We sell flying and robotics kits from a catalogue to schools, labs and clubs, and customers want a very small craft for aerobatic flying through video goggles.
Please design a 2-inch freestyle FPV quadcopter, supplied built, without battery, radio or goggles.

1. Volume is 200 a year.
2. The turning propellers must stay within 150 mm across and 120 mm from front to rear. Standing height is 50 mm at most. The battery lead may trail outside this.
3. Mass without battery is 80 g at most.
4. Customers have two-cell 7.4 V, 550 mAh batteries of 30 g with XT30 plugs. The battery must stay put in 10 g turns, where it presses with 3 N.
5. Each rotor mount must carry 1.5 N of thrust. In bursts the four rotors together must lift four times the flying weight. A flight lasts at least 3 minutes.
6. The camera is the common 14 mm wide type with M2 side holes. Pilots set it anywhere from level to 35 degrees up, and it must hold in flight. No propeller may show in the middle 130 degrees of the picture.
7. It must work with ExpressLRS 2.4 GHz radios and 5.8 GHz analogue goggles, and be set up over USB. The video antenna is 4.6 mm thick. Leave a place for a second.
8. Labs fit their own parts. The motor mounts must take four M2 screws on a 9 mm circle, and also three M1.4 screws on a 6.6 mm circle. Provide M2 holes for a 20 mm square control board.
9. Pilots will crash it. Motors, nose and camera need shielding at first contact, and damaged pieces must come off with hand drivers and a soldering iron.
10. We are a small machining, moulding and electronics shop. We stock no composite sheet, and our printers run no flexible filament.

# The design

**What 100 grams has to do**

The craft should weigh about 72 g. With the 30 g battery it flies at 102 g, or 1.00 N, so a burst must give at least 4.0 N. Three forces size the frame: 1.5 N up at each motor, 3 N down from the battery, and crashes, which are far harder than either.

**Placing four discs around a camera**

The propellers are 50.8 mm across. The front rotors stand 79.4 mm apart and the rear ones 73 mm, with 57 mm from front to rear. That leaves 6.5 mm between discs on each side and a swept outline of 130 by 108 mm.

A plain rectangle at the rear spacing would be simpler. Its front tips would pass 0.5 mm from the heads of the camera's screws, too little for a blade that flexes. The wider front leaves 3.7 mm. With the camera level, each front rotor's axis lies 39.7 mm aside of the lens front and 16.8 mm behind it. The disc's edge is then 77 degrees off the view axis, so no propeller shows in the middle 154 degrees. The cage's own front corners do show, low at the sides, and its sloping edges from about 65 degrees off the axis.

Ducts around the propellers would protect them. A ring 10 mm tall and 1 mm thick holds π × 53 × 10 × 1 = 1.7 cm³, about 2 g. Four would use all 8 g in hand. I leave the propellers open and shield the motors only. Bare blades can cut a pupil's fingers, so a card in the box warns to keep hands clear of them, and to take the propellers off for any work on the bench. A card stops no finger. Protection is missed until each rotor has a light bow round its outer side, whose mass and stiffness have to be worked out. A full hoop has no room, as the antenna holder stands 2 mm from the rear discs.

**Two plates, with the cage as front posts**

The battery goes on top. Underneath it would need long legs, and the craft stands only 3 mm off the ground. A lower plate carries the motors and board, and an upper plate 22 mm above it carries the battery. Two camera cage sides join the plates at the nose and one post joins them at the tail, so no separate front posts are needed.

The lower plate is 2.5 mm 7075-T6. Carbon laminate would be lighter, but we don't stock it. A front arm is 5.3 mm wide at its root, 29 mm from the motor. Thrust gives 1.5 × 29 = 44 N mm on a section modulus of 5.2 mm³, or 8 MPa. The arm yields at about 90 N at the motor (90 × 29 / 5.2 = 500 MPa). In 6061 at 276 MPa that falls to about 50 N.

The upper plate is 1.5 mm of the same alloy. Its screws span 59 mm, so 3 N at the middle gives 45 N mm. Even on the 9.4 mm left beside the first vent, that is 13 MPa. Its waist narrows to about 16 mm between flares, which keep the strap from sliding. The strap is a bought hook-and-loop one, 10 mm wide and 110 mm long, and comes wound round the waist.

**Thrust, current and the plug**

Each rotor has a bought 1203 outrunner of 11,500 rpm/V, with the propeller pushed straight on its 1.5 mm shaft. The motor gives 0.83 mN m per ampere: 5 mN m at 6 A lasting, and 10 mN m at its 12 A peak. The propeller needs 5 mN m for 0.8 N and 9 mN m for 1.5 N. Thrust passes from the shaft's clip and washer into the lower of two ball bearings.

The XT30 plug sets the limit for all four together. It bears 15 A lasting and 30 A in bursts, and the processor holds the sum to 30 A. I estimate 1.25 N a rotor there, 5 N in all. One motor alone may still take its full current to steer.

**One board, turned 45 degrees**

A single 30 mm board carries the processor, gyro, receiver, video transmitter and four motor bridges. Separate control and power boards would add a harness and a second set of spacers. Turned 45 degrees, each edge faces one motor, so the phase wires run straight in from the arms.

The board stands on rubber grommets, 3.8 mm above the plate. The camera socket hangs 2.9 mm below it and keeps 0.9 mm of air. A lower nut locks each screw to the plate, and the upper nut presses only on rubber, so it gets thread locker.

**Holding the camera's angle**

Each cage side is milled 7075, with a soft insert pressed into its window. Two M2 screws squeeze the inserts against the camera. At 10 g the 2 g camera pulls with 0.2 N. On a 5 mm lever that is 1 N mm, which about 0.8 N of squeeze on each side holds (friction 0.3, radius 2 mm). A small heel on each insert stops the camera's back at 0 and 40 degrees.

**Soft pieces at the points of contact**

Motor guards, nose skid, inserts and antenna holder are injection moulded TPU, since our printers can't run it. The four guards and the skid are also the feet. Two screws clamp each motor metal to metal, and the other two hold the guard as well, so soft material never carries the whole joint.

The antenna holder grips the tail post and has two tubes leaning 37 degrees. An upright antenna would reach about 47 mm and stand close behind the battery. Leaned, its tip is at 44 mm.

**Leads, assembly and service**

Phase wires lie along the arms, gathered near each motor by a heat-shrink sleeve. The camera lead runs to a plug at the board's front. The antenna cable passes under the upper plate, and the battery leads leave at the rear left.

- Fit each motor with two 4.5 mm screws, then its guard with two 5 mm screws. The lengths must not be swapped: a 5 mm screw directly on the arm ends 0.1 mm below the windings.
- Mount the board and solder its leads. Draw the tie, slipped over the lower plate's tail at the start, tight round the battery leads.
- Add the nose with its camera, the skid, the post, the antenna holder and the upper plate with its strap. Propellers go on last.

Three screws open the top. A motor change takes four screws and three solder joints. A small flat driver lifts the catch of the tie. Frame, motor and camera screws have locking patches.

**Check against the brief**

- Volume, 200 a year: not shown yet. Routed plates and moulded soft pieces suit it, but the hours for each craft have to be worked out and set against the shop's; labour not costed.
- Outline: met, 130 by 108 mm. Height: met, 44 mm.
- Mass: about 72 g against 80 g on estimate, without the bows and still to be weighed. That is over my own 66 g budget, because of the aluminium plates.
- Battery: met on estimate. The plate carries the 3 N at 13 MPa. Pulled to 10 N, the strap presses the battery down with 2 × 10 = 20 N, and friction of 0.3 on the plate then holds 6 N sideways, twice the 3 N. The strap's grip is to be tested.
- Rotor mounts at 1.5 N: met, 8 MPa.
- Burst lift: 5.0 / 1.00 = 5.0 times the weight on estimate, or 5.0 / 1.08 = 4.6 times if the bows take all 8 g in hand; to be tested.
- Flight time: to be tested. Using 80% of the battery, 3 minutes allows 8.8 A on average, and hovering takes about 3 A.
- Camera tilt: met, 0 to 40 degrees, though the stops are soft. Holding in flight is to be tested.
- Propellers out of the picture: met, 154 degrees with the camera level, which is the worst case.
- Radio, video and USB: provided on the board; range to be tested. The model shows no 2.4 GHz antenna for the receiver, and its place, clear of the aluminium plates, must be settled before release.
- Antennas: met, two places.
- Mounting patterns: the 9 mm and 20 mm patterns are met. The three-screw pattern is only partly met. Two of its holes run into M2 holes, though each M1.4 head there, 2.6 mm wide, keeps 2.7 of its 3.5 mm² of seat. The guard has no holes for it, so this pattern needs a second guard, whose hold on three screws has to be worked out.
- Shielding: partly met. The guards cover the outer side of each motor to 3 mm below its top, and the cage and skid cover the nose. With a rim of even width the lens would lead the cage's sloping edge by up to 2.4 mm, measured straight ahead, and a stone could reach it. The rim is therefore 3 mm wider there, and leads the lens by about 0.6 mm at the least. A small stone can still get between the cage sides. That stays open: the gap needs a bar that keeps out of the middle of the picture, or the buyer's agreement to go without, which hasn't been asked for. The bows must also shield the 3 mm left bare on each motor. A hard landing on one motor can exceed 90 N and bend an arm, which means a new lower plate.
- Service: met with hand drivers and a soldering iron.

Other weak spots remain. The motors at 6 A and the board at 30 A rely on the propellers' wash, so long full-throttle runs on a bench will overheat them. The processor therefore eases the current back in time, at limits still to be found by test. It doesn't cut it, or a craft in the air would fall: 15 A still gives 4 × 0.8 = 3.2 N. The push fit strains the propeller hubs, which makes propellers consumables. A cracked hub can let go in flight, so how long and how many fittings one lasts has to be tested first. The battery leads pass 2 mm inboard of the rear left disc. A blade that nicks them could start a fire, so a tie holds them to the lower plate's tail, where the post behind keeps it from slipping off, and a rubber band from the box holds the joined plugs to the battery. About 30 mm of lead between the two stays free, and the pilot has to see before each flight that it hangs clear of the disc. A look holds no lead, so this length needs a second tie near the tail post that keeps it out of the disc's reach. Until that is drawn, the craft can't be released.

**Bare blades and a second guard**

The bows round the rotors and the guard for three-screw motors aren't yet in the model that follows. Both hold up its release, and the bows, the second lead tie, the 2.4 GHz antenna and any bar at the nose may together add no more than the 8 g in hand. That tie, antenna and bar aren't in the model either, nor are the card and the rubber band for the box.

design.py (build123d, millimetres) builds the pieces and their assembly, and ends with product, the parts list, where each made piece names the folder of its shop programs. Its other words: bodies: what moves as one, the first standing still; joins: how the copies of a body hold; joints: a tree, each at 0 in the pose drawn; holds_by: the pair that keeps a setting, or hand, or load; stops: copies that meet at the end of a range; cables: drawn only; order: each copy with the way it comes from, and how far; show: about six seconds of the product at work; yearly: how many are made in a year; spec: the ratings, loads, sizes and flows of such a product; drives: what moves each axis; tools: tool points with their payload; balances: it walks, flies, swims or balances. Part 1 of 2:

FILE: design.py
"""2-inch freestyle FPV quadcopter. The nose points to -y, the craft's left to +x."""
import functools
import math

from build123d import *


# ---- Frame heights. Outlines are lists of corners (x, y, radius).
SOLE = 3.0  # guards and skid under the bottom plate
BOTTOM_T, TOP_T, CLEAR_HEIGHT = 2.5, 1.5, 22.0
DECK = SOLE + BOTTOM_T
ROOF = DECK + CLEAR_HEIGHT
M2, M2_PITCH, M2_CORE, M2_CLEAR, M2_HEAD_D, M2_HEAD_H = 2.0, 0.4, 1.6, 2.1, 3.8, 2.0  # ISO 4762 M2
HEAD_POCKET_D, BUTTON_POCKET_D, BUTTON_POCKET_H = 4.2, 3.9, 2.0
SOFT_PLAY, SQUEEZE, DRAFT = 0.2, 0.1, 1

# ---- Rotor axes: x, y and the arm's heading, on the left side
FRONT_ARM, REAR_ARM = (39.7, -27.6, -26), (36.5, 29.6, 34)
ARMS = {"front right": (-FRONT_ARM[0], FRONT_ARM[1], 180 - FRONT_ARM[2]), "front left": FRONT_ARM,
        "rear left": REAR_ARM, "rear right": (-REAR_ARM[0], REAR_ARM[1], 180 - REAR_ARM[2])}
BLADE_HEADING = {"front right": 194.5, "front left": -29, "rear left": 71, "rear right": 148.5}
CLOCKWISE, ANTICLOCKWISE = ("front right", "rear left"), ("front left", "rear right")

# ---- Bottom plate
MOTOR_PCD, SMALL_MOTOR_PCD, SMALL_MOTOR_HOLE, SHAFT_RELIEF = 9.0, 6.6, 1.5, 3.5  # 4 x M2 and 3 x M1.4 motor faces
BOARD_PITCH, SPARE_PITCH = 25.5, 20.0  # whoop board, turned 45 degrees; 20 x 20 stack
BOARD_HOLES = [(BOARD_PITCH / math.sqrt(2) * c, BOARD_PITCH / math.sqrt(2) * s) for c, s in ((1, 0), (0, 1), (-1, 0), (0, -1))]
CAGE_SCREW_X, CAGE_LOW_Y, CAGE_SPARE_Y, CAGE_TOP_Y, STANDOFF_Y = 10.2, -34.0, -20.8, -24.2, 35.2
PLATE_BEVEL, FORK_Y = 0.4, -37.6
PAD = [(-7.0, 2.5, 3), (-4.6, 5.7, 0.8), (-2.0, 5.6, 1), (-0.9, 4.4, 1.1), (0.9, 4.4, 1.1), (2.0, 5.6, 1), (4.7, 5.8, 1.2), (7.6, 2.0, 1.2)]  # along and across the arm
NOSE_EDGE = [(0, -36.3, 11.5), (5.6, -34.3, 2), (7.7, FORK_Y, 0.6)]
BOTTOM_NOSE = [(12.8, FORK_Y, 0.6), (13.2, -17.3, 2.6)]
BOTTOM_WAIST = [(14.0, -11.8, 2), (13.7, -8.4, 3), (9.9, -5.2, 1.1), (20.8, -1.9, 2.2), (20.8, 1.9, 2.2), (9.9, 5.0, 1.1), (13.8, 8.0, 3), (14.2, 10.8, 2)]
BOTTOM_TAIL = [(11.4, 16.3, 3), (6.4, 20.3, 3), (4.9, 35.9, 1), (0, 38.9, 1)]
NOSE_WINDOW = [(0, -33.5, 7), (6.3, -31.4, 4), (6.1, -25.6, 1.5), (5.6, -24.4, 0.8), (6.1, -23.2, 1.1), (6.0, -15.7, 1.2), (3.0, -15.7, 1.2), (3.0, -21.0, 2.9)]
STRAP_SLOT = [(2.5, -3.6, 0), (2.5, -9.7, 1.2), (5.0, -9.7, 1.2), (5.0, 7.5, 1.2), (2.5, 7.5, 1.2), (2.5, 1.3, 0)]
USB_WINDOW = [(6.5, 10.3, 2.8), (6.5, 16.2, 2.8)]
TAIL_WINDOW = [(0, 20.7, 1.5), (2.4, 22.2, 1.1), (1.3, 32.0, 1.2)]
LUG_WINDOW = [(10.0, -3.4, 1.1), (16.0, -1.5, 1.6), (16.0, 1.5, 1.6), (10.0, 3.3, 1.1)]

# ---- Top plate
TOP_FORK_Y, KEY_W, KEY_Y, TOP_END_Y = -27.8, 4.0, 38.8, 41.5
TOP_EDGE = [(4.6, -23.6, 8), (7.8, TOP_FORK_Y, 0), (12.7, TOP_FORK_Y, 0.5), (12.7, -19.6, 3), (10.3, -15.6, 5), (11.8, -10.4, 10), (12.0, -6.9, 0.4),
            (10.0, -8.5, 1), (8.3, -8.3, 0.8), (7.5, 3.0, 40), (11.5, 17.6, 0.3), (8.8, 14.9, 0.8), (6.0, 38.2, 1.5), (KEY_W / 2, TOP_END_Y, 0.3), (KEY_W / 2, KEY_Y, 0.8)]
TOP_WINDOW = [(2.9, 21.0, 1.8), (2.9, 30.1, 2.85)]
VENT = [(-3.2, -3.9, 0.6), (3.2, -0.3, 0.6), (3.2, 3.9, 0.6), (-3.2, 0.3, 0.6)]
VENT_Y, VENT_PITCH, VENTS = -1.9, 6.6, 3
STRAP_W, STRAP_T, STRAP_Y, STRAP_INSIDE = 10.0, 2.8, -1.0, 16.6  # the battery strap, wound round the waist for delivery
SERPENT_W = 1.3
SERPENTS = [[(-3.8, 16.3, 0), (-3.8, 7.2, 0), (-1.3, 8.6, 0), (-1.3, 17.9, 2.5), (3.8, 17.9, 2.5), (3.8, 15.3, 0)],
            [(-3.6, 4.2, 0), (3.8, 8.2, 3.5), (3.8, 13.2, 0)], [(1.25, 6.9, 0), (1.25, 15.3, 0)]]

# ---- Cage side, drawn in (y, z); its levels are measured from the inner face
CAGE_X, WEB_T, RIM_T, CAGE_T, CAGE_BEVEL = 7.7, 1.5, 3.3, 5.0, 1.0
CHIN_Y, CHIN_Z, BROW_Y, BROW_Z = -37.8, 2.6, -28.0, 29.6
RIM_EDGE = [(BROW_Y, BROW_Z, 0), (-35.0, 29.2, 22), (-43.6, 26.4, 1.5), (-43.8, 23.7, 3), (-48.2, 17.9, 4), (-49.8, 14.2, 8), (-49.8, CHIN_Z, 8.6), (CHIN_Y, CHIN_Z, 0)]  # it leads the lens at every tilt
RIM_BACK = [(CHIN_Y, 4.4, 0), (-42.4, 4.4, 6), (-46.0, 7.0, 0), (-42.0, 12.0, 0), (-36.5, 24.0, 0), (-36.5, 26.9, 0), (-31.0, 27.8, 0), (BROW_Y, 27.8, 0)]
FRONT_BOSS = [(-36.2, 10.3), (-40.9, CHIN_Z), (CHIN_Y, CHIN_Z), (CHIN_Y, DECK), (-31.6, DECK), (-30.9, 8.4), (-31.9, 10.3)]
REAR_BOSS = [(-22.9, 11.8), (-25.2, DECK), (-17.4, DECK), (-18.4, 9.9)]
TOP_BOSS = [(-31.9, 27.7), (-26.0, 21.2), (-22.2, 22.7), (-21.2, ROOF), (BROW_Y, ROOF), (BROW_Y, BROW_Z), (-29.8, 29.5)]
CAGE_BACK = [(CHIN_Y, DECK, 0), *[(*p, 0) for p in (*REAR_BOSS[2:], REAR_BOSS[0])], (-26.2, 13.2, 1.1), *[(*p, 0) for p in TOP_BOSS[1:5]]]
CAGE_WINDOW = [(-35.4, 27.1, 1.1), (-38.9, 25.3, 1.1), (-39.0, 23.1, 3), (-44.2, 16.2, 3), (-46.6, 15.8, 1.1), (-48.0, 13.6, 4), (-48.0, 8.4, 5.5), (-43.6, 4.9, 2.5),
               (-36.7, 10.7, 5), (-28.5, 11.8, 4), (-27.6, 21.6, 6)]
LOW_TAP, TOP_TAP = 3.1, 4.1  # depth of full thread

# ---- Camera and its inserts
CAMERA_W, PIVOT_Y, PIVOT_Z, CAMERA_TILT, TILT_MOST = 14.0, -34.2, 17.4, 35, 40  # 14 mm nano camera
FLANGE_T, FLANGE_LAP, PLUG_T = CAGE_X - CAMERA_W / 2, 0.8, 2.5  # the flanges leave the camera its full width
HEEL_W, HEEL_L, HEEL_H = 7.0, 2.4, 1.5  # the back of the camera meets a heel on each flange at the ends of its tilt
LENS_D, LENS_REACH, LOCK_RING_D, CAMERA_BACK, CAMERA_BOARD_T, LUG_W = 9.0, 10.2, 11.0, 2.0, 1.0, 7.0
GLASS_D, GLASS_Z, HOOD_STEP = 4.4, LENS_REACH - 1.0, 0.5

# ---- Standoff, antenna holder and antenna
STANDOFF_D, STANDOFF_TAP, END_BREAK = 3.5, 5.0, 0.2  # depth of thread
HOLDER_H, SLEEVE_D, TUBE_D, ANTENNA_D, SLIT_W, SLIT_H = 11.5, 7.6, 7.3, 4.6, 1.6, 10.0
TUBE_FOOT, TUBE_HEAD, TOE_Y = (5.2, -1.4), (9.6, 6.1), -5.0  # from the standoff; the tubes' sharp toes are cut square
ANTENNA_SUNK, ANTENNA_SLEEVE, WHIP_D, WHIP = 5.0, 12.0, 2.2, (-2.6, 1.8, 11.7)
SLEEVE_BORE, GRIP_H = 3.8, 4.0  # the sleeve slides on freely, and only a band at its top grips the standoff, with about 20 N
TUBE_BORE, LEAD_BORE = ANTENNA_D - SQUEEZE, 3.6  # the antenna stands on a step, and its plug passes down the narrower bore

# ---- Motor guard: half sections (along, across the arm) by height, and the slope of its cheeks (along, height)
GUARD_ROWS = {0: [(-6.2, 3.6), (-4.8, 6.0), (3.0, 6.1), (6.0, 5.4), (9.4, 1.5)], 1: [(-6.4, 3.8), (-5.0, 6.3), (3.3, 6.6), (6.6, 6.2), (10.2, 1.8)],
              4.2: [(-6.5, 3.8), (-5.0, 6.6), (4.0, 8.3), (8.6, 7.8), (12.4, 2.4)], 8: [(-6.5, 3.8), (-5.0, 6.6), (4.3, 8.8), (9.4, 7.6), (13.2, 1.7)],
              12: [(-6.5, 3.8), (-5.0, 6.6), (5.0, 8.4), (9.8, 6.4), (14.0, 0.8)]}
GUARD_CHEEK = [(-3.6, SOLE), (-0.3, 6.2), (3.2, 6.2), (7.2, 12)]
GUARD_WELL_D = 17.4

# ---- Nose skid: half sections by height, and the radii of their corners
SKID_RADII = (0, 0, 0, 0.8, 1.2, 0.8, 0.8, 0, 0)
SKID_ROWS = {0: [(0, -37.2), (3.0, -37.0), (5.4, -36.2), (7.0, -39.2), (13.0, -39.2), (13.3, -35.0), (12.2, -31.0), (7.4, -31.0), (4.5, -34.2)],
             2.2: [(0, -38.0), (3.0, -37.7), (5.2, -36.8), (6.4, -40.2), (14.2, -40.2), (15.0, -35.0), (12.6, -30.6), (7.0, -30.6), (4.2, -33.6)],
             4: [(0, -37.8), (3.0, -37.5), (5.3, -36.6), (6.4, -39.6), (14.2, -40.2), (15.0, -35.6), (12.6, -34.0), (7.0, -33.8), (4.2, -33.7)],
             5: [(0, -37.2), (3.0, -36.9), (5.4, -36.2), (6.5, -38.6), (13.9, -39.6), (14.2, -36.2), (12.6, -35.2), (7.0, -34.0), (4.2, -33.8)]}

# ---- Motor 1203, bought whole; heights from the underside of its base
SHAFT_D, SHAFT_BELOW, CLIP_GROOVE_D, CLIP_GROOVE_W, CLIP_T, CLIP_D = 1.5, 1.4, 1.2, 0.4, 0.3, 3.0  # DIN 6799 1.2 clip
BEARING_D, BEARING_W, WASHER_D, WASHER_T = 4.0, 2.0, 2.3, 0.2  # 681X-ZZ bearing
BASE_T, BASE_DISC_D, LOBE_W, TUBE_OD, TUBE_TOP, SHOULDER_D, STATOR_SEAT_D = 2.1, 7.0, 3.8, 5.0, 7.5, 3.4, 5.8  # bearing tube
STATOR_D, STATOR_H, STATOR_Z, TEETH, TOOTH_W, YOKE_D, SHOE_T, SLOT_MOUTH = 12.0, 3.0, 3.4, 9, 1.2, 6.2, 0.5, 0.8  # teeth and yoke
COIL_ROWS = [(3.2, 0.3, 0.4), (4.3, 0.7, 0.8), (5.3, 0.7, 0.5)]  # radius, copper beside the tooth, copper above it
POLES, MAGNET_T, MAGNET_H, MAGNET_ARC, AIR_GAP = 12, 0.6, 3.2, 24, 0.2
RING_ID = STATOR_D + 2 * (AIR_GAP + MAGNET_T)
RING_OD, RING_H, GLUE_GAP = 15.0, 3.7, 0.02  # flux ring inside the skirt
BELL_D, BELL_Z, BELL_EDGE_Z, BELL_TOP, BELL_SEAT_D, BELL_ROOF = 15.8, 2.9, 7.5, 9.5, 9.6, TUBE_TOP + WASHER_T
SPOKES, SPOKE_W, WINDOW_IN, WINDOW_OUT = 6, 1.3, 4.7, 7.1
SPOKE_BEVEL, LEAD_IN = 0.4, 0.15
END_FLOAT = 0.05  # the motor's maker sets the float, spaces the magnets and balances the bell

# ---- Propeller 2 x 1.9 x 3, bought. Blade rows: radius, trailing edge (across, height), leading edge (across, height), thickness
HUB_D, HUB_H, PROP_SCREW_PITCH, PROP_HOLE, BLADES = 10.2, 4.7, 5.0, M2_CLEAR, 3  # T-mount for a 1.5 mm shaft
# A short land grips the smooth shaft: it slides with about 35 N, and keeps three quarters of its fit when hot and at full speed
PROP_LAND_D, PROP_LAND_H = SHAFT_D - 0.03, 1.0
BLADE_ROWS = [(3.0, -3.2, 0.9, 3.4, 3.8, 1.1), (6.0, -3.0, 0.1, 5.9, 5.1, 0.9), (9.0, -2.6, -0.5, 7.6, 5.7, 0.75), (12.0, -2.0, -0.3, 8.1, 5.6, 0.65), (15.0, -1.4, 0.4, 7.8, 5.1, 0.55),
              (18.0, -0.9, 1.0, 6.9, 4.4, 0.5), (21.0, -0.5, 1.3, 5.6, 3.6, 0.4), (23.5, -0.2, 1.4, 4.0, 2.8, 0.35), (24.7, -0.1, 1.4, 2.6, 2.2, 0.3), (25.4, 0.0, 1.4, 0.9, 1.7, 0.2)]
AEROFOIL = {0: 0, 0.07: 0.15, 0.2: 0.4, 0.5: 0.9, 0.8: 1, 0.93: 0.65, 1: 0}  # share of the thickness, from the trailing to the leading edge
BLADE_CAMBER, BLADE_EDGE, HOLES_TURN = 0.07, 0.1, -25

# ---- Flight board
BOARD_W, BOARD_T, BOARD_HOLE, BOARD_EAR, BOARD_TURN = 30.0, 1.0, 3.0, 3.0, -45
GROMMET_D, GROMMET_FOOT, GROMMET_LIP, GROMMET_SQUEEZE, NUT_H = 4.4, 2.2, 1.4, 0.2, 1.6  # the tall foot leaves the camera's socket 0.9 above the plate
BOARD_Z = DECK + NUT_H + GROMMET_FOOT  # a lower nut locks each screw to the plate
PHASE_PAD_PITCH, PAD_EDGE = 2.85, 13.9  # plated holes for the motor wires, in line with their switches
BRIDGES = {"front right": (-90, -5.7), "front left": (0, 3.9), "rear left": (90, -1.4), "rear right": (180, 1.4)}  # the edge that it faces, and its place along that edge
BATTERY_PADS = {"plus": (-4.3, 10.3), "minus": (-4.9, 13.4)}
CAMERA_SOCKET, COAX_SOCKET, USB_SOCKET = (10.8, -3.8), (9.4, -7.6), (-10.0, 8.0)
JST_MOUTH, JST_GRIP, JST_W, JST_H, JST_PITCH = 2.7, 2.0, 5.0, 2.9, 1.0  # JST SH
UFL_SOCKET_H, UFL_CAP_H, UFL_D, UFL_TAIL, UFL_HEADING = 1.3, 1.2, 2.0, 3.0, 180  # U.FL

# ---- Leads
PHASE_WIRE, BATTERY_WIRE, CAMERA_WIRE, COAX = 1.0, 1.8, 0.9, 1.1
WRAP_FROM, WRAP_L, WRAP_T, WRAP_STEP = 6.8, 8.0, 0.4, 2.0
XT30_W, XT30_T, XT30_L, XT30_PITCH, CUP_D, CUP_L = 10.2, 5.2, 11.5, 5.0, 2.6, 2.5  # XT30U-M
SHRINK_L, SHRINK_T = 4.5, 0.25
TIE_W, TIE_T, TIE_Y = 2.5, 1.0, 29.6
TIE_LOOP = [(-5.7, SOLE + SQUEEZE / 2), (5.3, SOLE + SQUEEZE / 2), (9.3, 4.6), (9.3, 6.9), (6.8, 8.1), (5.8, 8.1), (4.0, DECK - SQUEEZE / 2), (-5.7, DECK - SQUEEZE / 2)]  # (x, z) round the bottom plate's tail and both battery leads
XT30_PLACE = Plane((10.6, 61.4, 4.5), x_dir=(0.98, -0.12, 0), z_dir=(0.098, 0.8, 0.6))

UP = (Align.CENTER, Align.CENTER, Align.MIN)
DOWN = (Align.CENTER, Align.CENTER, Align.MAX)


def chain(corners, closed=True):
    """Lines from corner to corner, with each corner rounded to its radius."""
    points, ends = [Vector(*c[:2]) for c in corners], []
    for k, (p, c) in enumerate(zip(points, corners)):
        if len(c) < 3 or not c[2]:
            ends.append((p, None, p))
            continue
        a, b = (points[k - 1] - p).normalized(), (points[(k + 1) % len(points)] - p).normalized()
        half = math.radians(a.get_angle(b)) / 2
        ends.append((p + a * (c[2] / math.tan(half)), p + (a + b).normalized() * (c[2] / math.sin(half) - c[2]), p + b * (c[2] / math.tan(half))))
    edges = []
    for k, (first, middle, last) in enumerate(ends):
        if middle is not None:
            edges.append(Edge.make_three_point_arc(first, middle, last))
        if closed or k + 1 < len(ends):
            following = (k + 1) % len(ends)
            assert (ends[following][0] - last).dot(points[following] - points[k]) > 0, f"no room for the radii at {corners[k]}"
            edges.append(Edge.make_line(last, ends[following][0]))
    return Wire(edges)


def region(corners):
    """The face inside a list of corners, looking up."""
    area = sum(a[0] * b[1] - b[0] * a[1] for a, b in zip(corners, [*corners[1:], corners[0]]))
    return Face(chain(corners if area > 0 else corners[::-1]))


def both_sides(half):
    return [*half, *[(-x, *rest) for x, *rest in half[::-1] if x]]


def both_cheeks(half):
    return [*[(u, -w, *rest) for u, w, *rest in half], *half[::-1]]


def on_arm(arm, u, w):
    """The point u along the arm from the rotor axis and w across it."""
    c, s = math.cos(math.radians(arm[2])), math.sin(math.radians(arm[2]))
    return arm[0] + u * c - w * s, arm[1] + u * s + w * c


def arm_place(name, z, heading=None):
    x, y, along = ARMS[name]
    return Location((x, y, z), (0, 0, along if heading is None else heading))


def polar(radius, count, start=0):
    return [(radius * math.cos(math.radians(start + 360 * k / count)), radius * math.sin(math.radians(start + 360 * k / count))) for k in range(count)]


MOTOR_HOLES, SMALL_MOTOR_HOLES = polar(MOTOR_PCD / 2, 4, 45), polar(SMALL_MOTOR_PCD / 2, 3)
# Two screws clamp each motor to its arm, metal on metal; the other two hold the guard as well
# These go half a turn past seating on the soft floor, and are too short to reach the windings if it is crushed
CLAMP_HOLES, GUARD_HOLES = MOTOR_HOLES[::2], MOTOR_HOLES[1::2]
PROP_HOLES = polar(PROP_SCREW_PITCH / 2, 2, HOLES_TURN)
LOW_SCREWS = [(s * CAGE_SCREW_X, CAGE_LOW_Y) for s in (1, -1)]
TOP_SCREWS = [(CAGE_SCREW_X, CAGE_TOP_Y), (-CAGE_SCREW_X, CAGE_TOP_Y), (0, STANDOFF_Y)]
BOTTOM_HOLES = {
    M2_CLEAR: [*BOARD_HOLES, *LOW_SCREWS, (0, STANDOFF_Y), *[(s * CAGE_SCREW_X, CAGE_SPARE_Y) for s in (1, -1)], *polar(SPARE_PITCH / math.sqrt(2), 4, 45),
               *[on_arm(arm, *p) for arm in ARMS.values() for p in MOTOR_HOLES]],
    SMALL_MOTOR_HOLE: [on_arm(arm, *p) for arm in ARMS.values() for p in SMALL_MOTOR_HOLES],
    SHAFT_RELIEF: [arm[:2] for arm in ARMS.values()]}


# ---------------------------------------------------------------- plates
def bottom_outline():
    pad = lambda arm: [(*on_arm(arm, u, w), r) for u, w, r in both_cheeks(PAD)]
    return region(both_sides([*NOSE_EDGE, *BOTTOM_NOSE, *pad(FRONT_ARM), *BOTTOM_WAIST, *pad(REAR_ARM), *BOTTOM_TAIL]))


def bottom_windows():
    lugs = [region([(s * x, y, r) for x, y, r in LUG_WINDOW]) for s in (1, -1)]
    return [region(both_sides(half)) for half in (NOSE_WINDOW, STRAP_SLOT, USB_WINDOW, TAIL_WINDOW)] + lugs


def make_bottom_plate():
    with BuildPart() as plate:
        extrude(bottom_outline(), BOTTOM_T)
        faces = plate.faces().sort_by(Axis.Z)
        chamfer(faces[0].edges() + faces[-1].edges(), PLATE_BEVEL)
        extrude(bottom_windows(), BOTTOM_T, mode=Mode.SUBTRACT)
        for d, places in BOTTOM_HOLES.items():
            with Locations(*places):
                Hole(d / 2)
    return plate.part


def top_windows():
    return [region(both_sides(TOP_WINDOW)), *[region([(x, y + VENT_Y - k * VENT_PITCH, r) for x, y, r in VENT]) for k in range(VENTS)]]


def serpent_slots():
    with BuildSketch() as slots:
        for edge in (e for path in SERPENTS for e in chain(path, closed=False).edges()):
            SlotArc(edge, SERPENT_W)
    return slots.sketch.faces()


def make_top_plate():
    with BuildPart() as plate:
        extrude(region(both_sides(TOP_EDGE)), TOP_T)
        extrude([*top_windows(), *serpent_slots()], TOP_T, dir=(0, 0, 1), mode=Mode.SUBTRACT)
        with Locations(*TOP_SCREWS):
            Hole(M2_CLEAR / 2)
    return plate.part


def make_strap():
    inside = TOP_T - SQUEEZE
    with BuildPart() as strap:
        with BuildSketch(Plane.XZ):
            with Locations((0, TOP_T / 2)):
                RectangleRounded(STRAP_INSIDE + 2 * STRAP_T, inside + 2 * STRAP_T, 2)
                Rectangle(STRAP_INSIDE, inside, mode=Mode.SUBTRACT)
        extrude(amount=STRAP_W / 2, both=True)
    return strap.part


# ---------------------------------------------------------------- camera cage
BOSS_BEVELS = [(FRONT_BOSS, (6, 0, 1)), (REAR_BOSS, (2, 3, 0, 1)), (TOP_BOSS, (6, 0, 1, 2))]  # the corners along which each boss is bevelled
CAGE_TAPS = [(CAGE_LOW_Y, DECK, 1, LOW_TAP), (CAGE_SPARE_Y, DECK, 1, LOW_TAP), (CAGE_TOP_Y, ROOF, -1, TOP_TAP)]  # y, mouth, way, depth
TAP_RUNOUT = 1.5 * M2_PITCH


def edges_along(part, wire, z):
    return [e for e in part.edges() if all(abs((e @ t).Z - z) < 1e-4 and wire.distance_to((e @ t) - Vector(0, 0, z)) < 1e-4 for t in (0, 0.5, 1))]


@functools.cache
def make_cage_left():
    with BuildPart() as rim:
        extrude(region(RIM_EDGE + RIM_BACK), RIM_T)
        chamfer(edges_along(rim.part, chain(RIM_EDGE, closed=False), RIM_T), CAGE_BEVEL)
    bosses = []
    for corners, bevelled in BOSS_BEVELS:
        with BuildPart() as boss:
            extrude(Pos(0, 0, WEB_T) * region(corners), CAGE_T - WEB_T)
            chamfer(edges_along(boss.part, chain([corners[k] for k in bevelled], closed=False), CAGE_T), CAGE_BEVEL)
        bosses.append(boss.part)
    with BuildPart() as web:
        extrude(region(RIM_EDGE + CAGE_BACK), WEB_T)
        chamfer(edges_along(web.part, chain(RIM_EDGE, closed=False), 0), CAGE_BEVEL)
    with BuildPart() as cage:
        add(rim.part)
        split(bisect_by=Plane.XY.offset(WEB_T))
        add([web.part, *bosses])
        extrude(region(CAGE_WINDOW), CAGE_T, mode=Mode.SUBTRACT)
        for y, mouth, way, depth in CAGE_TAPS:
            with Locations(Plane((y, mouth, CAGE_SCREW_X - CAGE_X), z_dir=(0, way, 0))):
                Cylinder(M2 / 2, depth, align=UP, mode=Mode.SUBTRACT)
                Cylinder(M2_CORE / 2, depth + TAP_RUNOUT, align=UP, mode=Mode.SUBTRACT)
    return cage.part


def make_cage_right():
    return mirror(make_cage_left(), Plane.XY)


HEEL = Location((PIVOT_Y, PIVOT_Z, -FLANGE_T), (0, 0, -TILT_MOST / 2)) * Pos((CAMERA_BACK + CAMERA_BOARD_T) / math.cos(math.radians(TILT_MOST / 2)), 0)


def make_insert_left():
    flank = HEEL_W / 2 * math.tan(math.radians(TILT_MOST / 2))
    with BuildPart() as insert:
        with BuildSketch():
            add(region(CAGE_WINDOW))
            offset(amount=FLANGE_LAP)
        extrude(amount=-FLANGE_T)
        with BuildSketch():  # the plug is squeezed into the cage's window
            add(region(CAGE_WINDOW))
            offset(amount=SQUEEZE)
        extrude(amount=PLUG_T)
        faces = insert.faces().sort_by(Axis.Z)
        fillet(faces[0].edges() + faces[-1].edges(), 0.4)
        extrude(HEEL * region([(0, 0), *both_cheeks([(HEEL_L, HEEL_W / 2), (flank, HEEL_W / 2)][::-1])]), HEEL_H, dir=(0, 0, -1))
        with Locations((PIVOT_Y, PIVOT_Z)):
            Hole(M2_CLEAR / 2)
    return insert.part


def make_insert_right():
    return mirror(make_insert_left(), Plane.XY)


def make_skid():
    with BuildPart() as skid:
        loft([Pos(0, 0, z) * region(both_sides([(*p, r) for p, r in zip(half, SKID_RADII)])) for z, half in SKID_ROWS.items()], ruled=True)
        with BuildSketch(Plane.XY.offset(SOLE)):  # room for the plate's nose
            add(bottom_outline())
            with Locations(*LOW_SCREWS):
                Rectangle(CAGE_T, 20)
            offset(amount=SOFT_PLAY)
        extrude(amount=SOLE, mode=Mode.SUBTRACT)
        with Locations(*[(x, CHIN_Y + SOFT_PLAY, CHIN_Z - SOFT_PLAY) for x, _ in LOW_SCREWS]):  # and for the two chins
            Box(CAGE_T + 2 * SOFT_PLAY, 5, 5, align=(Align.CENTER, Align.MAX, Align.MIN), mode=Mode.SUBTRACT)
        with Locations(*LOW_SCREWS):
            Hole(M2_CLEAR / 2)
            Cylinder(HEAD_POCKET_D / 2, M2_HEAD_H, align=UP, mode=Mode.SUBTRACT)
    return skid.part


# ---------------------------------------------------------------- tail
def make_standoff():
    with BuildPart() as post:
        Cylinder(STANDOFF_D / 2, CLEAR_HEIGHT, align=UP)
        chamfer(post.edges().filter_by(GeomType.CIRCLE), END_BREAK)
        with Locations(Plane.XY, Plane((0, 0, CLEAR_HEIGHT), z_dir=(0, 0, -1))):
            Cylinder(M2 / 2, STANDOFF_TAP, align=UP, mode=Mode.SUBTRACT)
            Cylinder(M2_CORE / 2, STANDOFF_TAP + 2 * TAP_RUNOUT, align=UP, mode=Mode.SUBTRACT)
    return post.part


def tube_plane(side):
    """At the upper mouth of a tube of the holder, z along the tube."""
    foot, head = Vector(side * TUBE_FOOT[0], TUBE_FOOT[1], 0), Vector(side * TUBE_HEAD[0], TUBE_HEAD[1], HOLDER_H)
    return Plane(head, x_dir=Vector(0, 1, 0).cross(head - foot), z_dir=head - foot)


def holder_blank():
    """As it leaves the mould, before the tubes are drilled."""
    grip, band = (STANDOFF_D - SQUEEZE) / 2, HOLDER_H - GRIP_H
    with BuildPart() as holder:
        with BuildSketch(Plane.XY):
            Polygon(*both_sides([(2.0, -3.0), (TUBE_FOOT[0] + 0.5, TUBE_FOOT[1] - 2), (TUBE_FOOT[0], TUBE_FOOT[1] + 2), (KEY_W / 2, 3.2)]), align=None)
        with BuildSketch(Plane.XY.offset(HOLDER_H)):
            Polygon(*both_sides([(2.0, -2.8), (TUBE_HEAD[0] + 0.5, TUBE_HEAD[1] - 3), (TUBE_HEAD[0] - 2, TUBE_HEAD[1]), (KEY_W / 2, TOP_END_Y + 0.5 - STANDOFF_Y)]), align=None)
        loft(ruled=True)
        Cone(SLEEVE_D / 2, SLEEVE_D / 2 - HOLDER_H * math.tan(math.radians(DRAFT)), HOLDER_H, align=UP, rotation=(0, 0, 90))
        with Locations(tube_plane(1), tube_plane(-1)):
            Cylinder(TUBE_D / 2, 4 * HOLDER_H)
            with Locations((0, -TUBE_D / 2, -SLIT_H)):  # the way out for the coaxial cable
                Box(SLIT_W, TUBE_D, 2 * HOLDER_H, align=DOWN, mode=Mode.SUBTRACT)
        with Locations((0, TOE_Y, 0)):
            Box(60, 60, HOLDER_H, align=(Align.CENTER, Align.MIN, Align.MIN), mode=Mode.INTERSECT)
        with BuildSketch(Plane.XZ):
            Polygon((0, 0), (SLEEVE_BORE / 2, 0), (SLEEVE_BORE / 2 - 0.1, band - 0.5), (grip, band), (grip, HOLDER_H), (0, HOLDER_H), align=None)
        revolve(axis=Axis.Z, mode=Mode.SUBTRACT)
        with BuildSketch(Plane.XY.offset(HOLDER_H)):  # the key that stands in the top plate's notch
            with Locations((0, KEY_Y + SOFT_PLAY - STANDOFF_Y)):
                RectangleRounded(KEY_W - 2 * SOFT_PLAY, TOP_END_Y + 0.3 - KEY_Y, 0.8, align=(Align.CENTER, Align.MIN))
        extrude(amount=TOP_T + 0.3)
        fillet(holder.faces().sort_by(Axis.Z)[-1].edges(), 0.3)
    return holder.part


def make_antenna_holder():
    blank = holder_blank()
    with BuildPart() as holder:
        add(blank)
        with Locations(*[tube_plane(side).offset(TUBE_D / 2) for side in (1, -1)]):
            CounterBoreHole(LEAD_BORE / 2, TUBE_BORE / 2, TUBE_D / 2 + ANTENNA_SUNK, 2 * HOLDER_H)
    return holder.part


def make_antenna():
    with BuildPart() as antenna:
        Cylinder(ANTENNA_D / 2, ANTENNA_SLEEVE, align=UP)
        chamfer(antenna.edges().sort_by(Axis.Z)[0], 1.5, 0.15)  # the shrunk sleeve narrows at its foot
        with Locations((0, 0, ANTENNA_SLEEVE)):
            Cone(ANTENNA_D / 2, WHIP_D / 2, 2, align=UP)
        with Locations(Plane((0, 0, ANTENNA_SLEEVE + 1), z_dir=WHIP)):
            Cylinder(WHIP_D / 2, Vector(WHIP).length, align=UP)
    return antenna.part


def guard_body():
    with BuildPart() as body:
        loft([Pos(0, 0, z) * region(both_cheeks(half)) for z, half in GUARD_ROWS.items()], ruled=True)
    return body.part


def make_guard():
    body, top, seat = guard_body(), max(GUARD_ROWS), GUARD_CHEEK[1][1]
    with BuildPart() as guard:
        add(body)
        with BuildSketch(Plane.XZ):
            Polygon((-10, top), (-10, SOLE), *GUARD_CHEEK, align=None)
        extrude(amount=10, both=True, mode=Mode.SUBTRACT)
        with BuildSketch(Plane.XY.offset(SOLE)):  # the arm's tip lies in here
            add(region(both_cheeks([(-12, PAD[0][1], 0), *PAD])))
            offset(amount=SOFT_PLAY)
        extrude(amount=top, taper=-DRAFT, mode=Mode.SUBTRACT)
        with Locations((0, 0, seat)):
            Cone(GUARD_WELL_D / 2, GUARD_WELL_D / 2 + top * math.tan(math.radians(DRAFT)), top, align=UP, rotation=(0, 0, 180), mode=Mode.SUBTRACT)
        with Locations(*CLAMP_HOLES):
            Hole(BUTTON_POCKET_D / 2)
        with Locations(*GUARD_HOLES):
            Hole(M2_CLEAR / 2)
            Cylinder(BUTTON_POCKET_D / 2, BUTTON_POCKET_H, align=UP, mode=Mode.SUBTRACT)
    return guard.part


# ---------------------------------------------------------------- motor
def base_outline():
    with BuildSketch() as star:
        Circle(BASE_DISC_D / 2)
        for heading in (45, 135):
            SlotCenterToCenter(MOTOR_PCD, LOBE_W, rotation=heading)
        fillet([v for v in star.vertices() if abs(Vector(v).length - BASE_DISC_D / 2) < 1e-4 and abs(v.Y) > 1e-4], 1.1)
    return star.sketch.face()


def make_motor_base():
    with BuildPart() as base:
        extrude(base_outline(), BASE_T, dir=(0, 0, 1))
        Cylinder(STATOR_SEAT_D / 2, STATOR_Z, align=UP)
        Cylinder(TUBE_OD / 2, TUBE_TOP, align=UP)
        Hole(SHOULDER_D / 2)
        with Locations((0, 0, 0), (0, 0, TUBE_TOP - BEARING_W)):
            Cylinder(BEARING_D / 2, BEARING_W, align=UP, mode=Mode.SUBTRACT)
        mouths = base.edges().filter_by(GeomType.CIRCLE).filter_by(lambda e: abs(2 * e.radius - BEARING_D) < 1e-4).sort_by(Axis.Z)
        chamfer([mouths[0], mouths[-1]], LEAD_IN)
        with Locations(*MOTOR_HOLES):
            Hole(M2 / 2)
    return base.part


def make_stator_core():
    with BuildPart() as core:
        with BuildSketch():
            Circle(STATOR_D / 2)
            Circle(STATOR_D / 2 - SHOE_T, mode=Mode.SUBTRACT)
            with PolarLocations(STATOR_D / 2, TEETH, 180 / TEETH):
                Rectangle(2, SLOT_MOUTH, mode=Mode.SUBTRACT)
            with PolarLocations(0, TEETH):
                Rectangle(STATOR_D / 2 - SHOE_T / 2, TOOTH_W, align=(Align.MIN, Align.CENTER))
            Circle(YOKE_D / 2)
            Circle(TUBE_OD / 2 + GLUE_GAP, mode=Mode.SUBTRACT)
        extrude(amount=STATOR_H)
    return core.part


def make_coil():
    with BuildPart() as coil:
        for radius, side, head in COIL_ROWS:
            with BuildSketch(Plane((radius, 0, STATOR_H / 2), x_dir=(0, 1, 0), z_dir=(1, 0, 0))):
                RectangleRounded(TOOTH_W + 2 * side, STATOR_H + 2 * head, side + 0.35)
        loft()
        Box(STATOR_D, TOOTH_W, STATOR_H, align=UP, mode=Mode.SUBTRACT)
    return coil.part


def bell_windows():
    """Between the spokes."""
    with BuildSketch() as windows:
        Circle(WINDOW_OUT)
        Circle(WINDOW_IN, mode=Mode.SUBTRACT)
        with PolarLocations(WINDOW_OUT, SPOKES):
            Rectangle(WINDOW_OUT, SPOKE_W, mode=Mode.SUBTRACT)
        fillet(windows.vertices(), 0.8)
    return windows.sketch.faces()


BELL_OUTSIDE = [(BELL_D / 2, BELL_Z), (BELL_D / 2, BELL_EDGE_Z), (BELL_D / 2 - 0.4, BELL_EDGE_Z + 0.4), (WINDOW_OUT, BELL_EDGE_Z + 0.4), (BELL_SEAT_D / 2, BELL_TOP)]
BELL_INSIDE = [(RING_OD / 2 + GLUE_GAP + LEAD_IN, BELL_Z), (RING_OD / 2 + GLUE_GAP, BELL_Z + LEAD_IN), (RING_OD / 2 + GLUE_GAP, BELL_Z + RING_H), (RING_ID / 2, BELL_Z + RING_H), (RING_ID / 2, BELL_ROOF - 0.7), (5.5, BELL_ROOF)]


def make_bell():
    bore = SHAFT_D / 2
    with BuildPart() as bell:
        with BuildSketch(Plane.XZ):
            Polygon(*BELL_OUTSIDE, (bore, BELL_TOP), (bore, BELL_ROOF), *BELL_INSIDE[::-1], align=None)
        revolve(axis=Axis.Z)
        extrude([Pos(0, 0, BELL_Z + RING_H) * f for f in bell_windows()], BELL_TOP, dir=(0, 0, 1), mode=Mode.SUBTRACT)
        extrude([Pos(0, 0, BELL_TOP + 0.1) * Face(f.outer_wire().offset_2d(SPOKE_BEVEL)) for f in bell_windows()], 1.2, dir=(0, 0, -1), taper=20, mode=Mode.SUBTRACT)
        with Locations(*PROP_HOLES):
            Hole(M2 / 2, BELL_TOP + 1)
    return bell.part


def ring(outside, inside, height):
    with BuildPart() as part:
        Cylinder(outside / 2, height, align=UP)
        Hole(inside / 2)
    return part.part


def make_flux_ring():
    return ring(RING_OD, RING_ID, RING_H)


def make_magnet():
    with BuildPart() as magnet:
        with BuildSketch(Plane.XZ):
            with Locations((STATOR_D / 2 + AIR_GAP, 0)):
                Rectangle(MAGNET_T - GLUE_GAP, MAGNET_H, align=(Align.MIN, Align.MIN))
        revolve(axis=Axis.Z, revolution_arc=MAGNET_ARC)
    return magnet.part


SHAFT_TOP = BELL_TOP + HUB_H
CLIP_Z = -END_FLOAT - WASHER_T - CLIP_T


def make_shaft():
    with BuildPart() as shaft:
        with Locations((0, 0, -SHAFT_BELOW)):
            Cylinder(SHAFT_D / 2, SHAFT_BELOW + SHAFT_TOP, align=UP)
        chamfer(shaft.edges().filter_by(GeomType.CIRCLE), LEAD_IN)
        with Locations((0, 0, CLIP_Z)):
            add(ring(2 * SHAFT_D, CLIP_GROOVE_D, CLIP_GROOVE_W), mode=Mode.SUBTRACT)
    return shaft.part


def make_clip():
    with BuildPart() as clip:
        with BuildSketch():
            Circle(CLIP_D / 2)
            Circle(CLIP_GROOVE_D / 2, mode=Mode.SUBTRACT)
            Polygon((0, -0.5), (0.4, -0.5), (2, -1.2), (2, 1.2), (0.4, 0.5), (0, 0.5), align=None, mode=Mode.SUBTRACT)
        extrude(amount=CLIP_T)
    return clip.part


def make_outer_ring():
    with BuildPart() as outer:
        add(ring(BEARING_D, BEARING_D - 0.8, BEARING_W))
        chamfer(outer.edges().filter_by(GeomType.CIRCLE).group_by(SortBy.RADIUS)[-1], 0.1)
        with Locations((0, 0, 0.15)):  # the shields, with the balls between them
            add(ring(BEARING_D - 0.4, SHAFT_D + 0.8, BEARING_W - 0.3))
    return outer.part


# ---------------------------------------------------------------- propeller
def camber_line(row, shares):
    """Points on a blade section's middle line, from the trailing edge (0) to the leading edge (1)."""
    x, y0, z0, y1, z1, _ = row
    return [Vector(x, y0 + s * (y1 - y0), z0 + s * (z1 - z0) + 4 * s * (1 - s) * BLADE_CAMBER * (y1 - y0)) for s in shares]


def blade_section(row):
    shares = list(AEROFOIL)
    steep = math.hypot(1, (row[4] - row[2]) / (row[3] - row[1]))
    halves = [Vector(0, 0, (BLADE_EDGE + f * (row[5] - BLADE_EDGE)) * steep / 2) for f in AEROFOIL.values()]
    upper, lower = ([p + h * way for p, h in zip(camber_line(row, shares), halves)] for way in (1, -1))
    return Face(Wire([Edge.make_spline(upper, parameters=shares), Edge.make_line(upper[-1], lower[-1]),
                      Edge.make_spline(lower[::-1], parameters=[1 - s for s in shares[::-1]]), Edge.make_line(lower[0], upper[0])]))


PIN_MARKS, PIN_MARK_D, PIN_MARK_H = polar(3.9, BLADES, HOLES_TURN + 25), 1.2, 0.2  # shallow round marks on the hub
CORE_OUTS, CORE_OUT_D, CORE_OUT_H = polar(2.9, 2, HOLES_TURN + 90), 2.2, 3.2  # under the hub


@functools.cache
def make_propeller_ccw():
    with BuildPart() as blade:
        loft([blade_section(row) for row in BLADE_ROWS])
    with BuildPart() as prop:
        Cone(HUB_D / 2, HUB_D / 2 - HUB_H * math.tan(math.radians(DRAFT)), HUB_H, align=UP, rotation=(0, 0, 72))
        with PolarLocations(0, BLADES):
            add(blade.part)
        with Locations(*PROP_HOLES):
            Cone(PROP_HOLE / 2 + 0.05, PROP_HOLE / 2, HUB_H, align=UP, mode=Mode.SUBTRACT)
        with Locations(*CORE_OUTS):
            Cone(CORE_OUT_D / 2, CORE_OUT_D / 2 - 0.05, CORE_OUT_H, align=UP, mode=Mode.SUBTRACT)
        with Locations(*[(*p, HUB_H) for p in PIN_MARKS]):
            Hole(PIN_MARK_D / 2, PIN_MARK_H)
        Hole(PROP_LAND_D / 2)
        with Locations((0, 0, 0), (0, 0, (HUB_H + PROP_LAND_H) / 2)):
            Cylinder(SHAFT_D / 2, (HUB_H - PROP_LAND_H) / 2, align=UP, mode=Mode.SUBTRACT)
    return prop.part


def make_propeller_cw():
    return mirror(make_propeller_ccw(), Plane.XZ)


# ---------------------------------------------------------------- board, camera and small bought parts
def board_outline():
    with BuildSketch() as outline:
        Rectangle(BOARD_W, BOARD_PITCH)
        Rectangle(BOARD_PITCH, BOARD_W)
        with GridLocations(BOARD_PITCH, BOARD_PITCH, 2, 2):
            Circle(BOARD_EAR)
        fillet([v for v in outline.vertices() if abs(max(abs(v.X), abs(v.Y)) - BOARD_W / 2) < 1e-4], 1)
    return outline.sketch.face()


def make_flight_board():
    with BuildPart() as board:
        extrude(board_outline(), BOARD_T, dir=(0, 0, 1))
        with GridLocations(BOARD_PITCH, BOARD_PITCH, 2, 2):
            Hole(BOARD_HOLE / 2)
    return board.part


def make_grommet():
    with BuildPart() as grommet:
        Cylinder(GROMMET_D / 2, GROMMET_FOOT + BOARD_T + GROMMET_LIP, align=UP)
        chamfer(grommet.edges().filter_by(GeomType.CIRCLE), 0.3)
        with Locations((0, 0, GROMMET_FOOT)):
            add(ring(2 * GROMMET_D, BOARD_HOLE, BOARD_T), mode=Mode.SUBTRACT)
        Hole(M2 / 2)
    return grommet.part


# The camera's parts are built about the tilt axis (x), looking along z.
def make_camera_holder():
    with BuildPart() as holder:
        with BuildSketch(Plane.XY.offset(-CAMERA_BACK)):
            RectangleRounded(11, 10.5, 1)
            Rectangle(CAMERA_W, LUG_W)
        extrude(amount=2 * CAMERA_BACK)
        Hole(4)
        with Locations(Plane.YZ):
            Hole(M2 / 2)
    return holder.part


def make_camera_board():
    with BuildPart() as board:
        with BuildSketch(Plane.XY.offset(-CAMERA_BACK)):
            RectangleRounded(CAMERA_W, CAMERA_W + 2, 1)
        extrude(amount=-CAMERA_BOARD_T)
        with Locations((0, 0, -CAMERA_BACK)):
            Box(5, 4.5, 0.7, align=UP)  # image sensor
            with GridLocations(2.2, 13.2, 5, 2):
                Box(1.0, 1.6, 0.7, align=UP)
        with Locations((0, -1.5, -CAMERA_BACK - CAMERA_BOARD_T)):
            Box(6, 6, 0.8, align=DOWN)  # video processor
    return board.part


def make_lens():
    with BuildPart() as lens:
        with BuildSketch(Plane.XY.offset(CAMERA_BACK)):  # notched lock ring
            Circle(LOCK_RING_D / 2)
            with PolarLocations(LOCK_RING_D / 2, 30):
                Rectangle(0.6, 0.5, mode=Mode.SUBTRACT)
        extrude(amount=1.4)
        with BuildSketch(Plane.XZ):
            r = LENS_D / 2
            rings = [(GLASS_D / 2 + 0.1 + k * HOOD_STEP, GLASS_Z + (k + rise) * HOOD_STEP / 2) for k in (2, 1, 0) for rise in (1, 0)]
            Polygon((0, 0), (4, 0), (4, 3), (5, 3), (5, 4.2), (4, 4.2), (4, 6), (r, 6.6), (r, LENS_REACH - 0.3), (r - 0.3, LENS_REACH), (r - 0.9, LENS_REACH), *rings, (0, GLASS_Z), align=None)
        revolve(axis=Axis.Z)
    return lens.part


def make_lens_glass():
    with BuildPart() as glass:
        with BuildSketch(Plane.XZ):
            with BuildLine():
                Polyline((0, LENS_REACH - GLASS_Z), (0, 0), (GLASS_D / 2, 0))
                TangentArc((0, LENS_REACH - GLASS_Z), (GLASS_D / 2, 0), tangent=(1, 0))
            make_face()
        revolve(axis=Axis.Z)
    return glass.part


def cap_screw(length):
    with BuildPart() as screw:
        Cylinder(M2_HEAD_D / 2, M2_HEAD_H, align=UP)
        Cylinder(M2 / 2, length, align=DOWN)
        ends = screw.edges().filter_by(GeomType.CIRCLE).sort_by(Axis.Z)
        chamfer(ends[0], 0.2)
        fillet(screw.edges().sort_by(Axis.Z)[-1], 0.4)
        with BuildSketch(Plane.XY.offset(M2_HEAD_H)):
            RegularPolygon(0.75, 6, major_radius=False)
        extrude(amount=-1.1, mode=Mode.SUBTRACT)
    return screw.part


def button_screw(length):
    with BuildPart() as screw:
        with BuildSketch(Plane.XZ):
            with BuildLine():
                Polyline((0.9, 1.1), (0, 1.1), (0, -length), (0.8, -length), (M2 / 2, 0.2 - length), (M2 / 2, 0), (1.75, 0), (1.75, 0.3))
                RadiusArc((1.75, 0.3), (0.9, 1.1), -1.8)
            make_face()
        revolve(axis=Axis.Z)
        with BuildSketch(Plane.XY.offset(1.1)):
            RegularPolygon(0.65, 6, major_radius=False)
        extrude(amount=-0.8, mode=Mode.SUBTRACT)
    return screw.part


def make_nut():
    with BuildPart() as nut:
        Cylinder(2.3, NUT_H, align=UP)
        chamfer(nut.edges().filter_by(GeomType.CIRCLE), 0.28)
        with BuildSketch():
            RegularPolygon(2, 6, major_radius=False)
        extrude(amount=NUT_H, mode=Mode.INTERSECT)
        Hole(M2 / 2)
    return nut.part

def make_wrap():
    w, t = 3 * PHASE_WIRE + 0.2, PHASE_WIRE + 0.1
    with BuildPart() as wrap:
        with BuildSketch(Plane.YZ):
            SlotOverall(w + 2 * WRAP_T, t + 2 * WRAP_T)
        extrude(amount=-WRAP_L)
        with BuildSketch(Plane.YZ):  # thicker over the joints with the windings
            with Locations((0, WRAP_T / 2)):
                SlotOverall(w + 4 * WRAP_T, t + 3 * WRAP_T)
        extrude(amount=WRAP_STEP - WRAP_L)
        with BuildSketch(Plane.YZ):
            SlotOverall(w, t)
        extrude(amount=-WRAP_L, mode=Mode.SUBTRACT)
    return wrap.part


def make_xt30():
    w, t = XT30_W / 2, XT30_T / 2
    section = [(w, -t, 0.4), (1.5 - w, -t, 0.4), (-w, 1.5 - t, 0.4), (-w, t - 1.5, 0.4), (1.5 - w, t, 0.4), (w, t, 0.4)]  # minus lies on the bevelled side
    with BuildPart() as plug:
        extrude(region(section), XT30_L)
        with BuildSketch(Plane.XY.offset(1)):  # finger groove
            Rectangle(2 * XT30_W, 2 * XT30_T)
            RectangleRounded(XT30_W - 0.6, XT30_T - 0.6, 1.2, mode=Mode.SUBTRACT)
        extrude(amount=1.0, mode=Mode.SUBTRACT)
        with Locations(*[(-2, s * t, 1) for s in (1, -1)]):  # it widens into a step on both faces
            Box(XT30_W, 0.6, 2.2, align=UP, mode=Mode.SUBTRACT)
        with BuildSketch(Plane.XY.offset(XT30_L)):
            SlotOverall(XT30_W - 1.2, XT30_T - 1.2)
        extrude(amount=-7, mode=Mode.SUBTRACT)
        with GridLocations(XT30_PITCH, 0, 2, 1):
            Hole(1, XT30_L)
    return plug.part


def make_xt30_pin():
    with BuildPart() as pin:
        Cylinder(1, XT30_L - 1, align=UP)
        fillet(pin.edges().sort_by(Axis.Z)[-1], 0.6)
        Cylinder(CUP_D / 2, CUP_L, align=DOWN)
    return pin.part


def make_lead_sleeve():
    """Heat-shrink over a solder cup and its lead."""
    inside = [(CUP_D / 2, 0), (CUP_D / 2, -CUP_L), (BATTERY_WIRE / 2 + 0.05, -CUP_L - 1), (BATTERY_WIRE / 2 + 0.05, -SHRINK_L)]
    with BuildPart() as sleeve:
        with BuildSketch(Plane.XZ):
            Polygon(*inside[::-1], *[(r + SHRINK_T, z) for r, z in inside], align=None)
        revolve(axis=Axis.Z)
    return sleeve.part


def make_lead_tie():
    """Drawn in (x, z), like its loop."""
    with BuildPart() as tie:
        with BuildSketch():
            Polygon(*TIE_LOOP, align=None)
            offset(amount=TIE_T)
            Polygon(*TIE_LOOP, align=None, mode=Mode.SUBTRACT)
        extrude(amount=TIE_W / 2, both=True)
        with Locations((0, 7.4, 0)):  # its head
            Box(3.0, 2.4, 3.6)
    return tie.part


def make_camera_plug():
    # What stands out of the socket
    with BuildPart() as plug:
        Box(JST_GRIP, JST_W - 1, JST_H, align=(Align.MIN, Align.CENTER, Align.MAX))
        with Locations((JST_GRIP, 0, 0)):  # finger ridges
            Box(0.7, JST_W, JST_H, align=(Align.MAX, Align.CENTER, Align.MAX))
        with Locations(*[(JST_GRIP, k * JST_PITCH, -JST_H / 2) for k in (-1, 0, 1)]):
            Box(1, 0.8, 1.2, align=(Align.MAX, Align.CENTER, Align.CENTER), mode=Mode.SUBTRACT)
    return plug.part


def make_coax_plug():
    # What stands above the socket
    with BuildPart() as plug:
        Cylinder(UFL_D / 2, UFL_CAP_H, align=UP)
        Box(UFL_TAIL, COAX + 0.3, UFL_CAP_H, align=(Align.MIN, Align.CENTER, Align.MIN))
        chamfer(plug.faces().sort_by(Axis.Z)[-1].edges(), 0.15)
    return plug.part


# ---------------------------------------------------------------- places
CAGE_LEFT, CAGE_RIGHT = (Location(Plane.YZ.offset(s * CAGE_X)) for s in (1, -1))
CAMERA = Location((0, PIVOT_Y, PIVOT_Z), (90 - CAMERA_TILT, 0, 0))
HOLDER = Location((0, STANDOFF_Y, ROOF - HOLDER_H))
ANTENNA = HOLDER * Location(tube_plane(1)) * Pos(0, 0, -ANTENNA_SUNK)
BOARD = Location((0, 0, BOARD_Z), (0, 0, BOARD_TURN))
CAMERA_PLUG = BOARD * Pos(CAMERA_SOCKET[0] + JST_MOUTH, CAMERA_SOCKET[1], 0)
COAX_PLUG = BOARD * Location((*COAX_SOCKET, BOARD_T + UFL_SOCKET_H), (0, 0, UFL_HEADING))
FROM_BELOW = Rot(180, 0, 0)
WIRE_Z = DECK + WRAP_T + (PHASE_WIRE + 0.1) / 2
fixed = lambda z=0: [arm_place(name, DECK + z) for name in ARMS]
turning = lambda z=0, names=ARMS: [arm_place(name, DECK + z, BLADE_HEADING[name]) for name in names]
bearing_places = [place * Pos(0, 0, z) for place in fixed() for z in (0, TUBE_TOP - BEARING_W)]

if __name__ == "__main__":
    guard, base, core, coil, bell, flux_ring, magnet, shaft = make_guard(), make_motor_base(), make_stator_core(), make_coil(), make_bell(), make_flux_ring(), make_magnet(), make_shaft()
    outer_ring, inner_ring, washer, clip = make_outer_ring(), ring(SHAFT_D + 0.7, SHAFT_D, BEARING_W), ring(WASHER_D, SHAFT_D + 0.05, WASHER_T), make_clip()
    prop_cw, prop_ccw, grommet, nut, wrap, pin = make_propeller_cw(), make_propeller_ccw(), make_grommet(), make_nut(), make_wrap(), make_xt30_pin()
    screw_5, screw_6, button_4, button_5, button_12 = cap_screw(5), cap_screw(6), button_screw(4.5), button_screw(5), button_screw(12)
    lead_sleeve = make_lead_sleeve()
    assembly = Compound(children=[
        Location((0, 0, SOLE)) * make_bottom_plate(),  # Bottom plate-1
        Location((0, 0, ROOF)) * make_top_plate(),  # Top plate-1
        Location((0, STRAP_Y, ROOF)) * make_strap(),  # Battery strap-1
        CAGE_LEFT * make_cage_left(),  # Cage left-1
        CAGE_RIGHT * make_cage_right(),  # Cage right-1
        CAGE_LEFT * make_insert_left(),  # Insert left-1
        CAGE_RIGHT * make_insert_right(),  # Insert right-1
        Location((0, 0, 0)) * make_skid(),  # Nose skid-1
        Location((0, STANDOFF_Y, DECK)) * make_standoff(),  # Standoff-1
        HOLDER * make_antenna_holder(),  # Antenna holder-1
        ANTENNA * make_antenna(),  # Video antenna-1
        *[place * guard for place in fixed(-DECK)],  # Motor guard
        *[place * base for place in fixed()],  # Motor base
        *[place * core for place in fixed(STATOR_Z)],  # Stator core
        *[place * Rot(0, 0, 360 * k / TEETH) * coil for place in fixed(STATOR_Z) for k in range(TEETH)],  # Stator coil
        *[place * outer_ring for place in bearing_places],  # Bearing outer ring
        *[place * inner_ring for place in bearing_places],  # Bearing inner ring
        *[place * Rot(0, 0, -2 * HOLES_TURN * (name in CLOCKWISE)) * bell for name, place in zip(ARMS, turning())],  # Bell
        *[place * flux_ring for place in turning(BELL_Z)],  # Flux ring
        *[place * Rot(0, 0, 360 * k / POLES) * magnet for place in turning(STATOR_Z + (STATOR_H - MAGNET_H) / 2) for k in range(POLES)],  # Magnet
        *[place * shaft for place in turning()],  # Motor shaft
        *[place * Pos(0, 0, z) * washer for place in turning() for z in (CLIP_Z + CLIP_T, TUBE_TOP)],  # Shaft washer
        *[place * clip for place in turning(CLIP_Z)],  # Shaft clip
        *[place * prop_cw for place in turning(BELL_TOP, CLOCKWISE)],  # Propeller CW
        *[place * prop_ccw for place in turning(BELL_TOP, ANTICLOCKWISE)],  # Propeller CCW
        *[place * Pos(*p) * FROM_BELOW * button_5 for place in fixed(BUTTON_POCKET_H - DECK) for p in GUARD_HOLES],  # Motor screw
        *[place * Pos(*p) * FROM_BELOW * button_4 for place in fixed(-BOTTOM_T) for p in CLAMP_HOLES],  # Short motor screw
        *[place * Pos(-WRAP_FROM, 0, 0) * wrap for place in fixed(WIRE_Z - DECK)],  # Wire wrap
        BOARD * make_flight_board(),  # Flight board-1
        *[Location((*p, DECK + NUT_H)) * grommet for p in BOARD_HOLES],  # Grommet
        *[Location((*p, SOLE)) * FROM_BELOW * button_12 for p in BOARD_HOLES],  # Board screw
        *[Location((*p, z)) * nut for z in (DECK, BOARD_Z + BOARD_T + GROMMET_LIP - GROMMET_SQUEEZE) for p in BOARD_HOLES],  # Board nut
        *[Location((*p, ROOF + TOP_T)) * screw_5 for p in TOP_SCREWS],  # Top screw
        *[Location((*p, z)) * FROM_BELOW * screw_6 for p, z in zip([*LOW_SCREWS, (0, STANDOFF_Y)], (M2_HEAD_H, M2_HEAD_H, SOLE))],  # Bottom screw
        CAMERA * make_camera_holder(),  # Camera holder-1
        CAMERA * make_camera_board(),  # Camera board-1
        CAMERA * make_lens(),  # Camera lens-1
        CAMERA * Pos(0, 0, GLASS_Z) * make_lens_glass(),  # Camera glass-1
        *[CAMERA * Location((s * (CAGE_X + PLUG_T - SQUEEZE), 0, 0), (0, s * 90, 0)) * button_5 for s in (1, -1)],  # Camera screw
        CAMERA_PLUG * make_camera_plug(),  # Camera plug-1
        COAX_PLUG * make_coax_plug(),  # Antenna plug-1
        Location(XT30_PLACE) * make_xt30(),  # XT30 housing-1
        *[Location(XT30_PLACE) * Pos(s * XT30_PITCH / 2, 0, 0) * pin for s in (1, -1)],  # XT30 pin
        Location(XT30_PLACE) * Pos(XT30_PITCH / 2, 0, 0) * lead_sleeve,  # Red lead sleeve-1
        Location(XT30_PLACE) * Pos(-XT30_PITCH / 2, 0, 0) * lead_sleeve,  # Black lead sleeve-1
        Location(Plane.XZ.offset(-TIE_Y)) * make_lead_tie(),  # Lead tie-1
    ])


# ---------------------------------------------------------------- leads
def lead(d, finish, points, moving=0):
    """A cable through these points; the first few may lie on the camera."""
    points = [Vector(p) for p in points]
    ways = [(b - a).normalized() for a, b in zip(points, points[1:])]
    ways = [ways[0], *[(a + b).normalized() for a, b in zip(ways, ways[1:])], ways[-1]]
    return {"d": d, "finish": finish, "through": [["camera" if k < moving else "frame", list(p), list(w)] for k, (p, w) in enumerate(zip(points, ways))]}


def at(place, *point):
    return (place * Pos(*point)).position


def on_bridge(name, out, along):
    """On the board: the point so far out towards a bridge's edge, and so far along it from the bridge's middle."""
    turn, middle = BRIDGES[name]
    return on_arm((0, 0, turn), out, middle + along)


def phase_lead(name, k):
    arm, across = arm_place(name, 0), k * (PHASE_WIRE + 0.05)
    pad = [at(BOARD, *on_bridge(name, PAD_EDGE + far, k * PHASE_PAD_PITCH * f), -drop) for far, f, drop in ((3.2, 0.7, 2.2), (0.8, 1, 1.3), (0, 1, 0))]
    run = [(-4.0, 0.7, DECK + STATOR_Z - 1.2), (-WRAP_FROM, 1, WIRE_Z), (-WRAP_FROM - WRAP_L, 1, WIRE_Z), (-22, 1.1, WIRE_Z + 0.2)]
    return lead(PHASE_WIRE, "black rubber", [*[at(arm, u, across * f, z) for u, f, z in run], *pad])


CAMERA_LEAD = Edge.make_spline([(2.6, -26.0, 16.6), (3.4, -20.5, 15.6), (3.6, -13.5, 15.6), (5.4, -9.6, 17.4), (8.0, -10.8, 18.4), (9.4, -13.0, 15.6), (9.6, -14.4, 11.6)])
TWIST_STEPS, TWIST_TURN = 15, 60
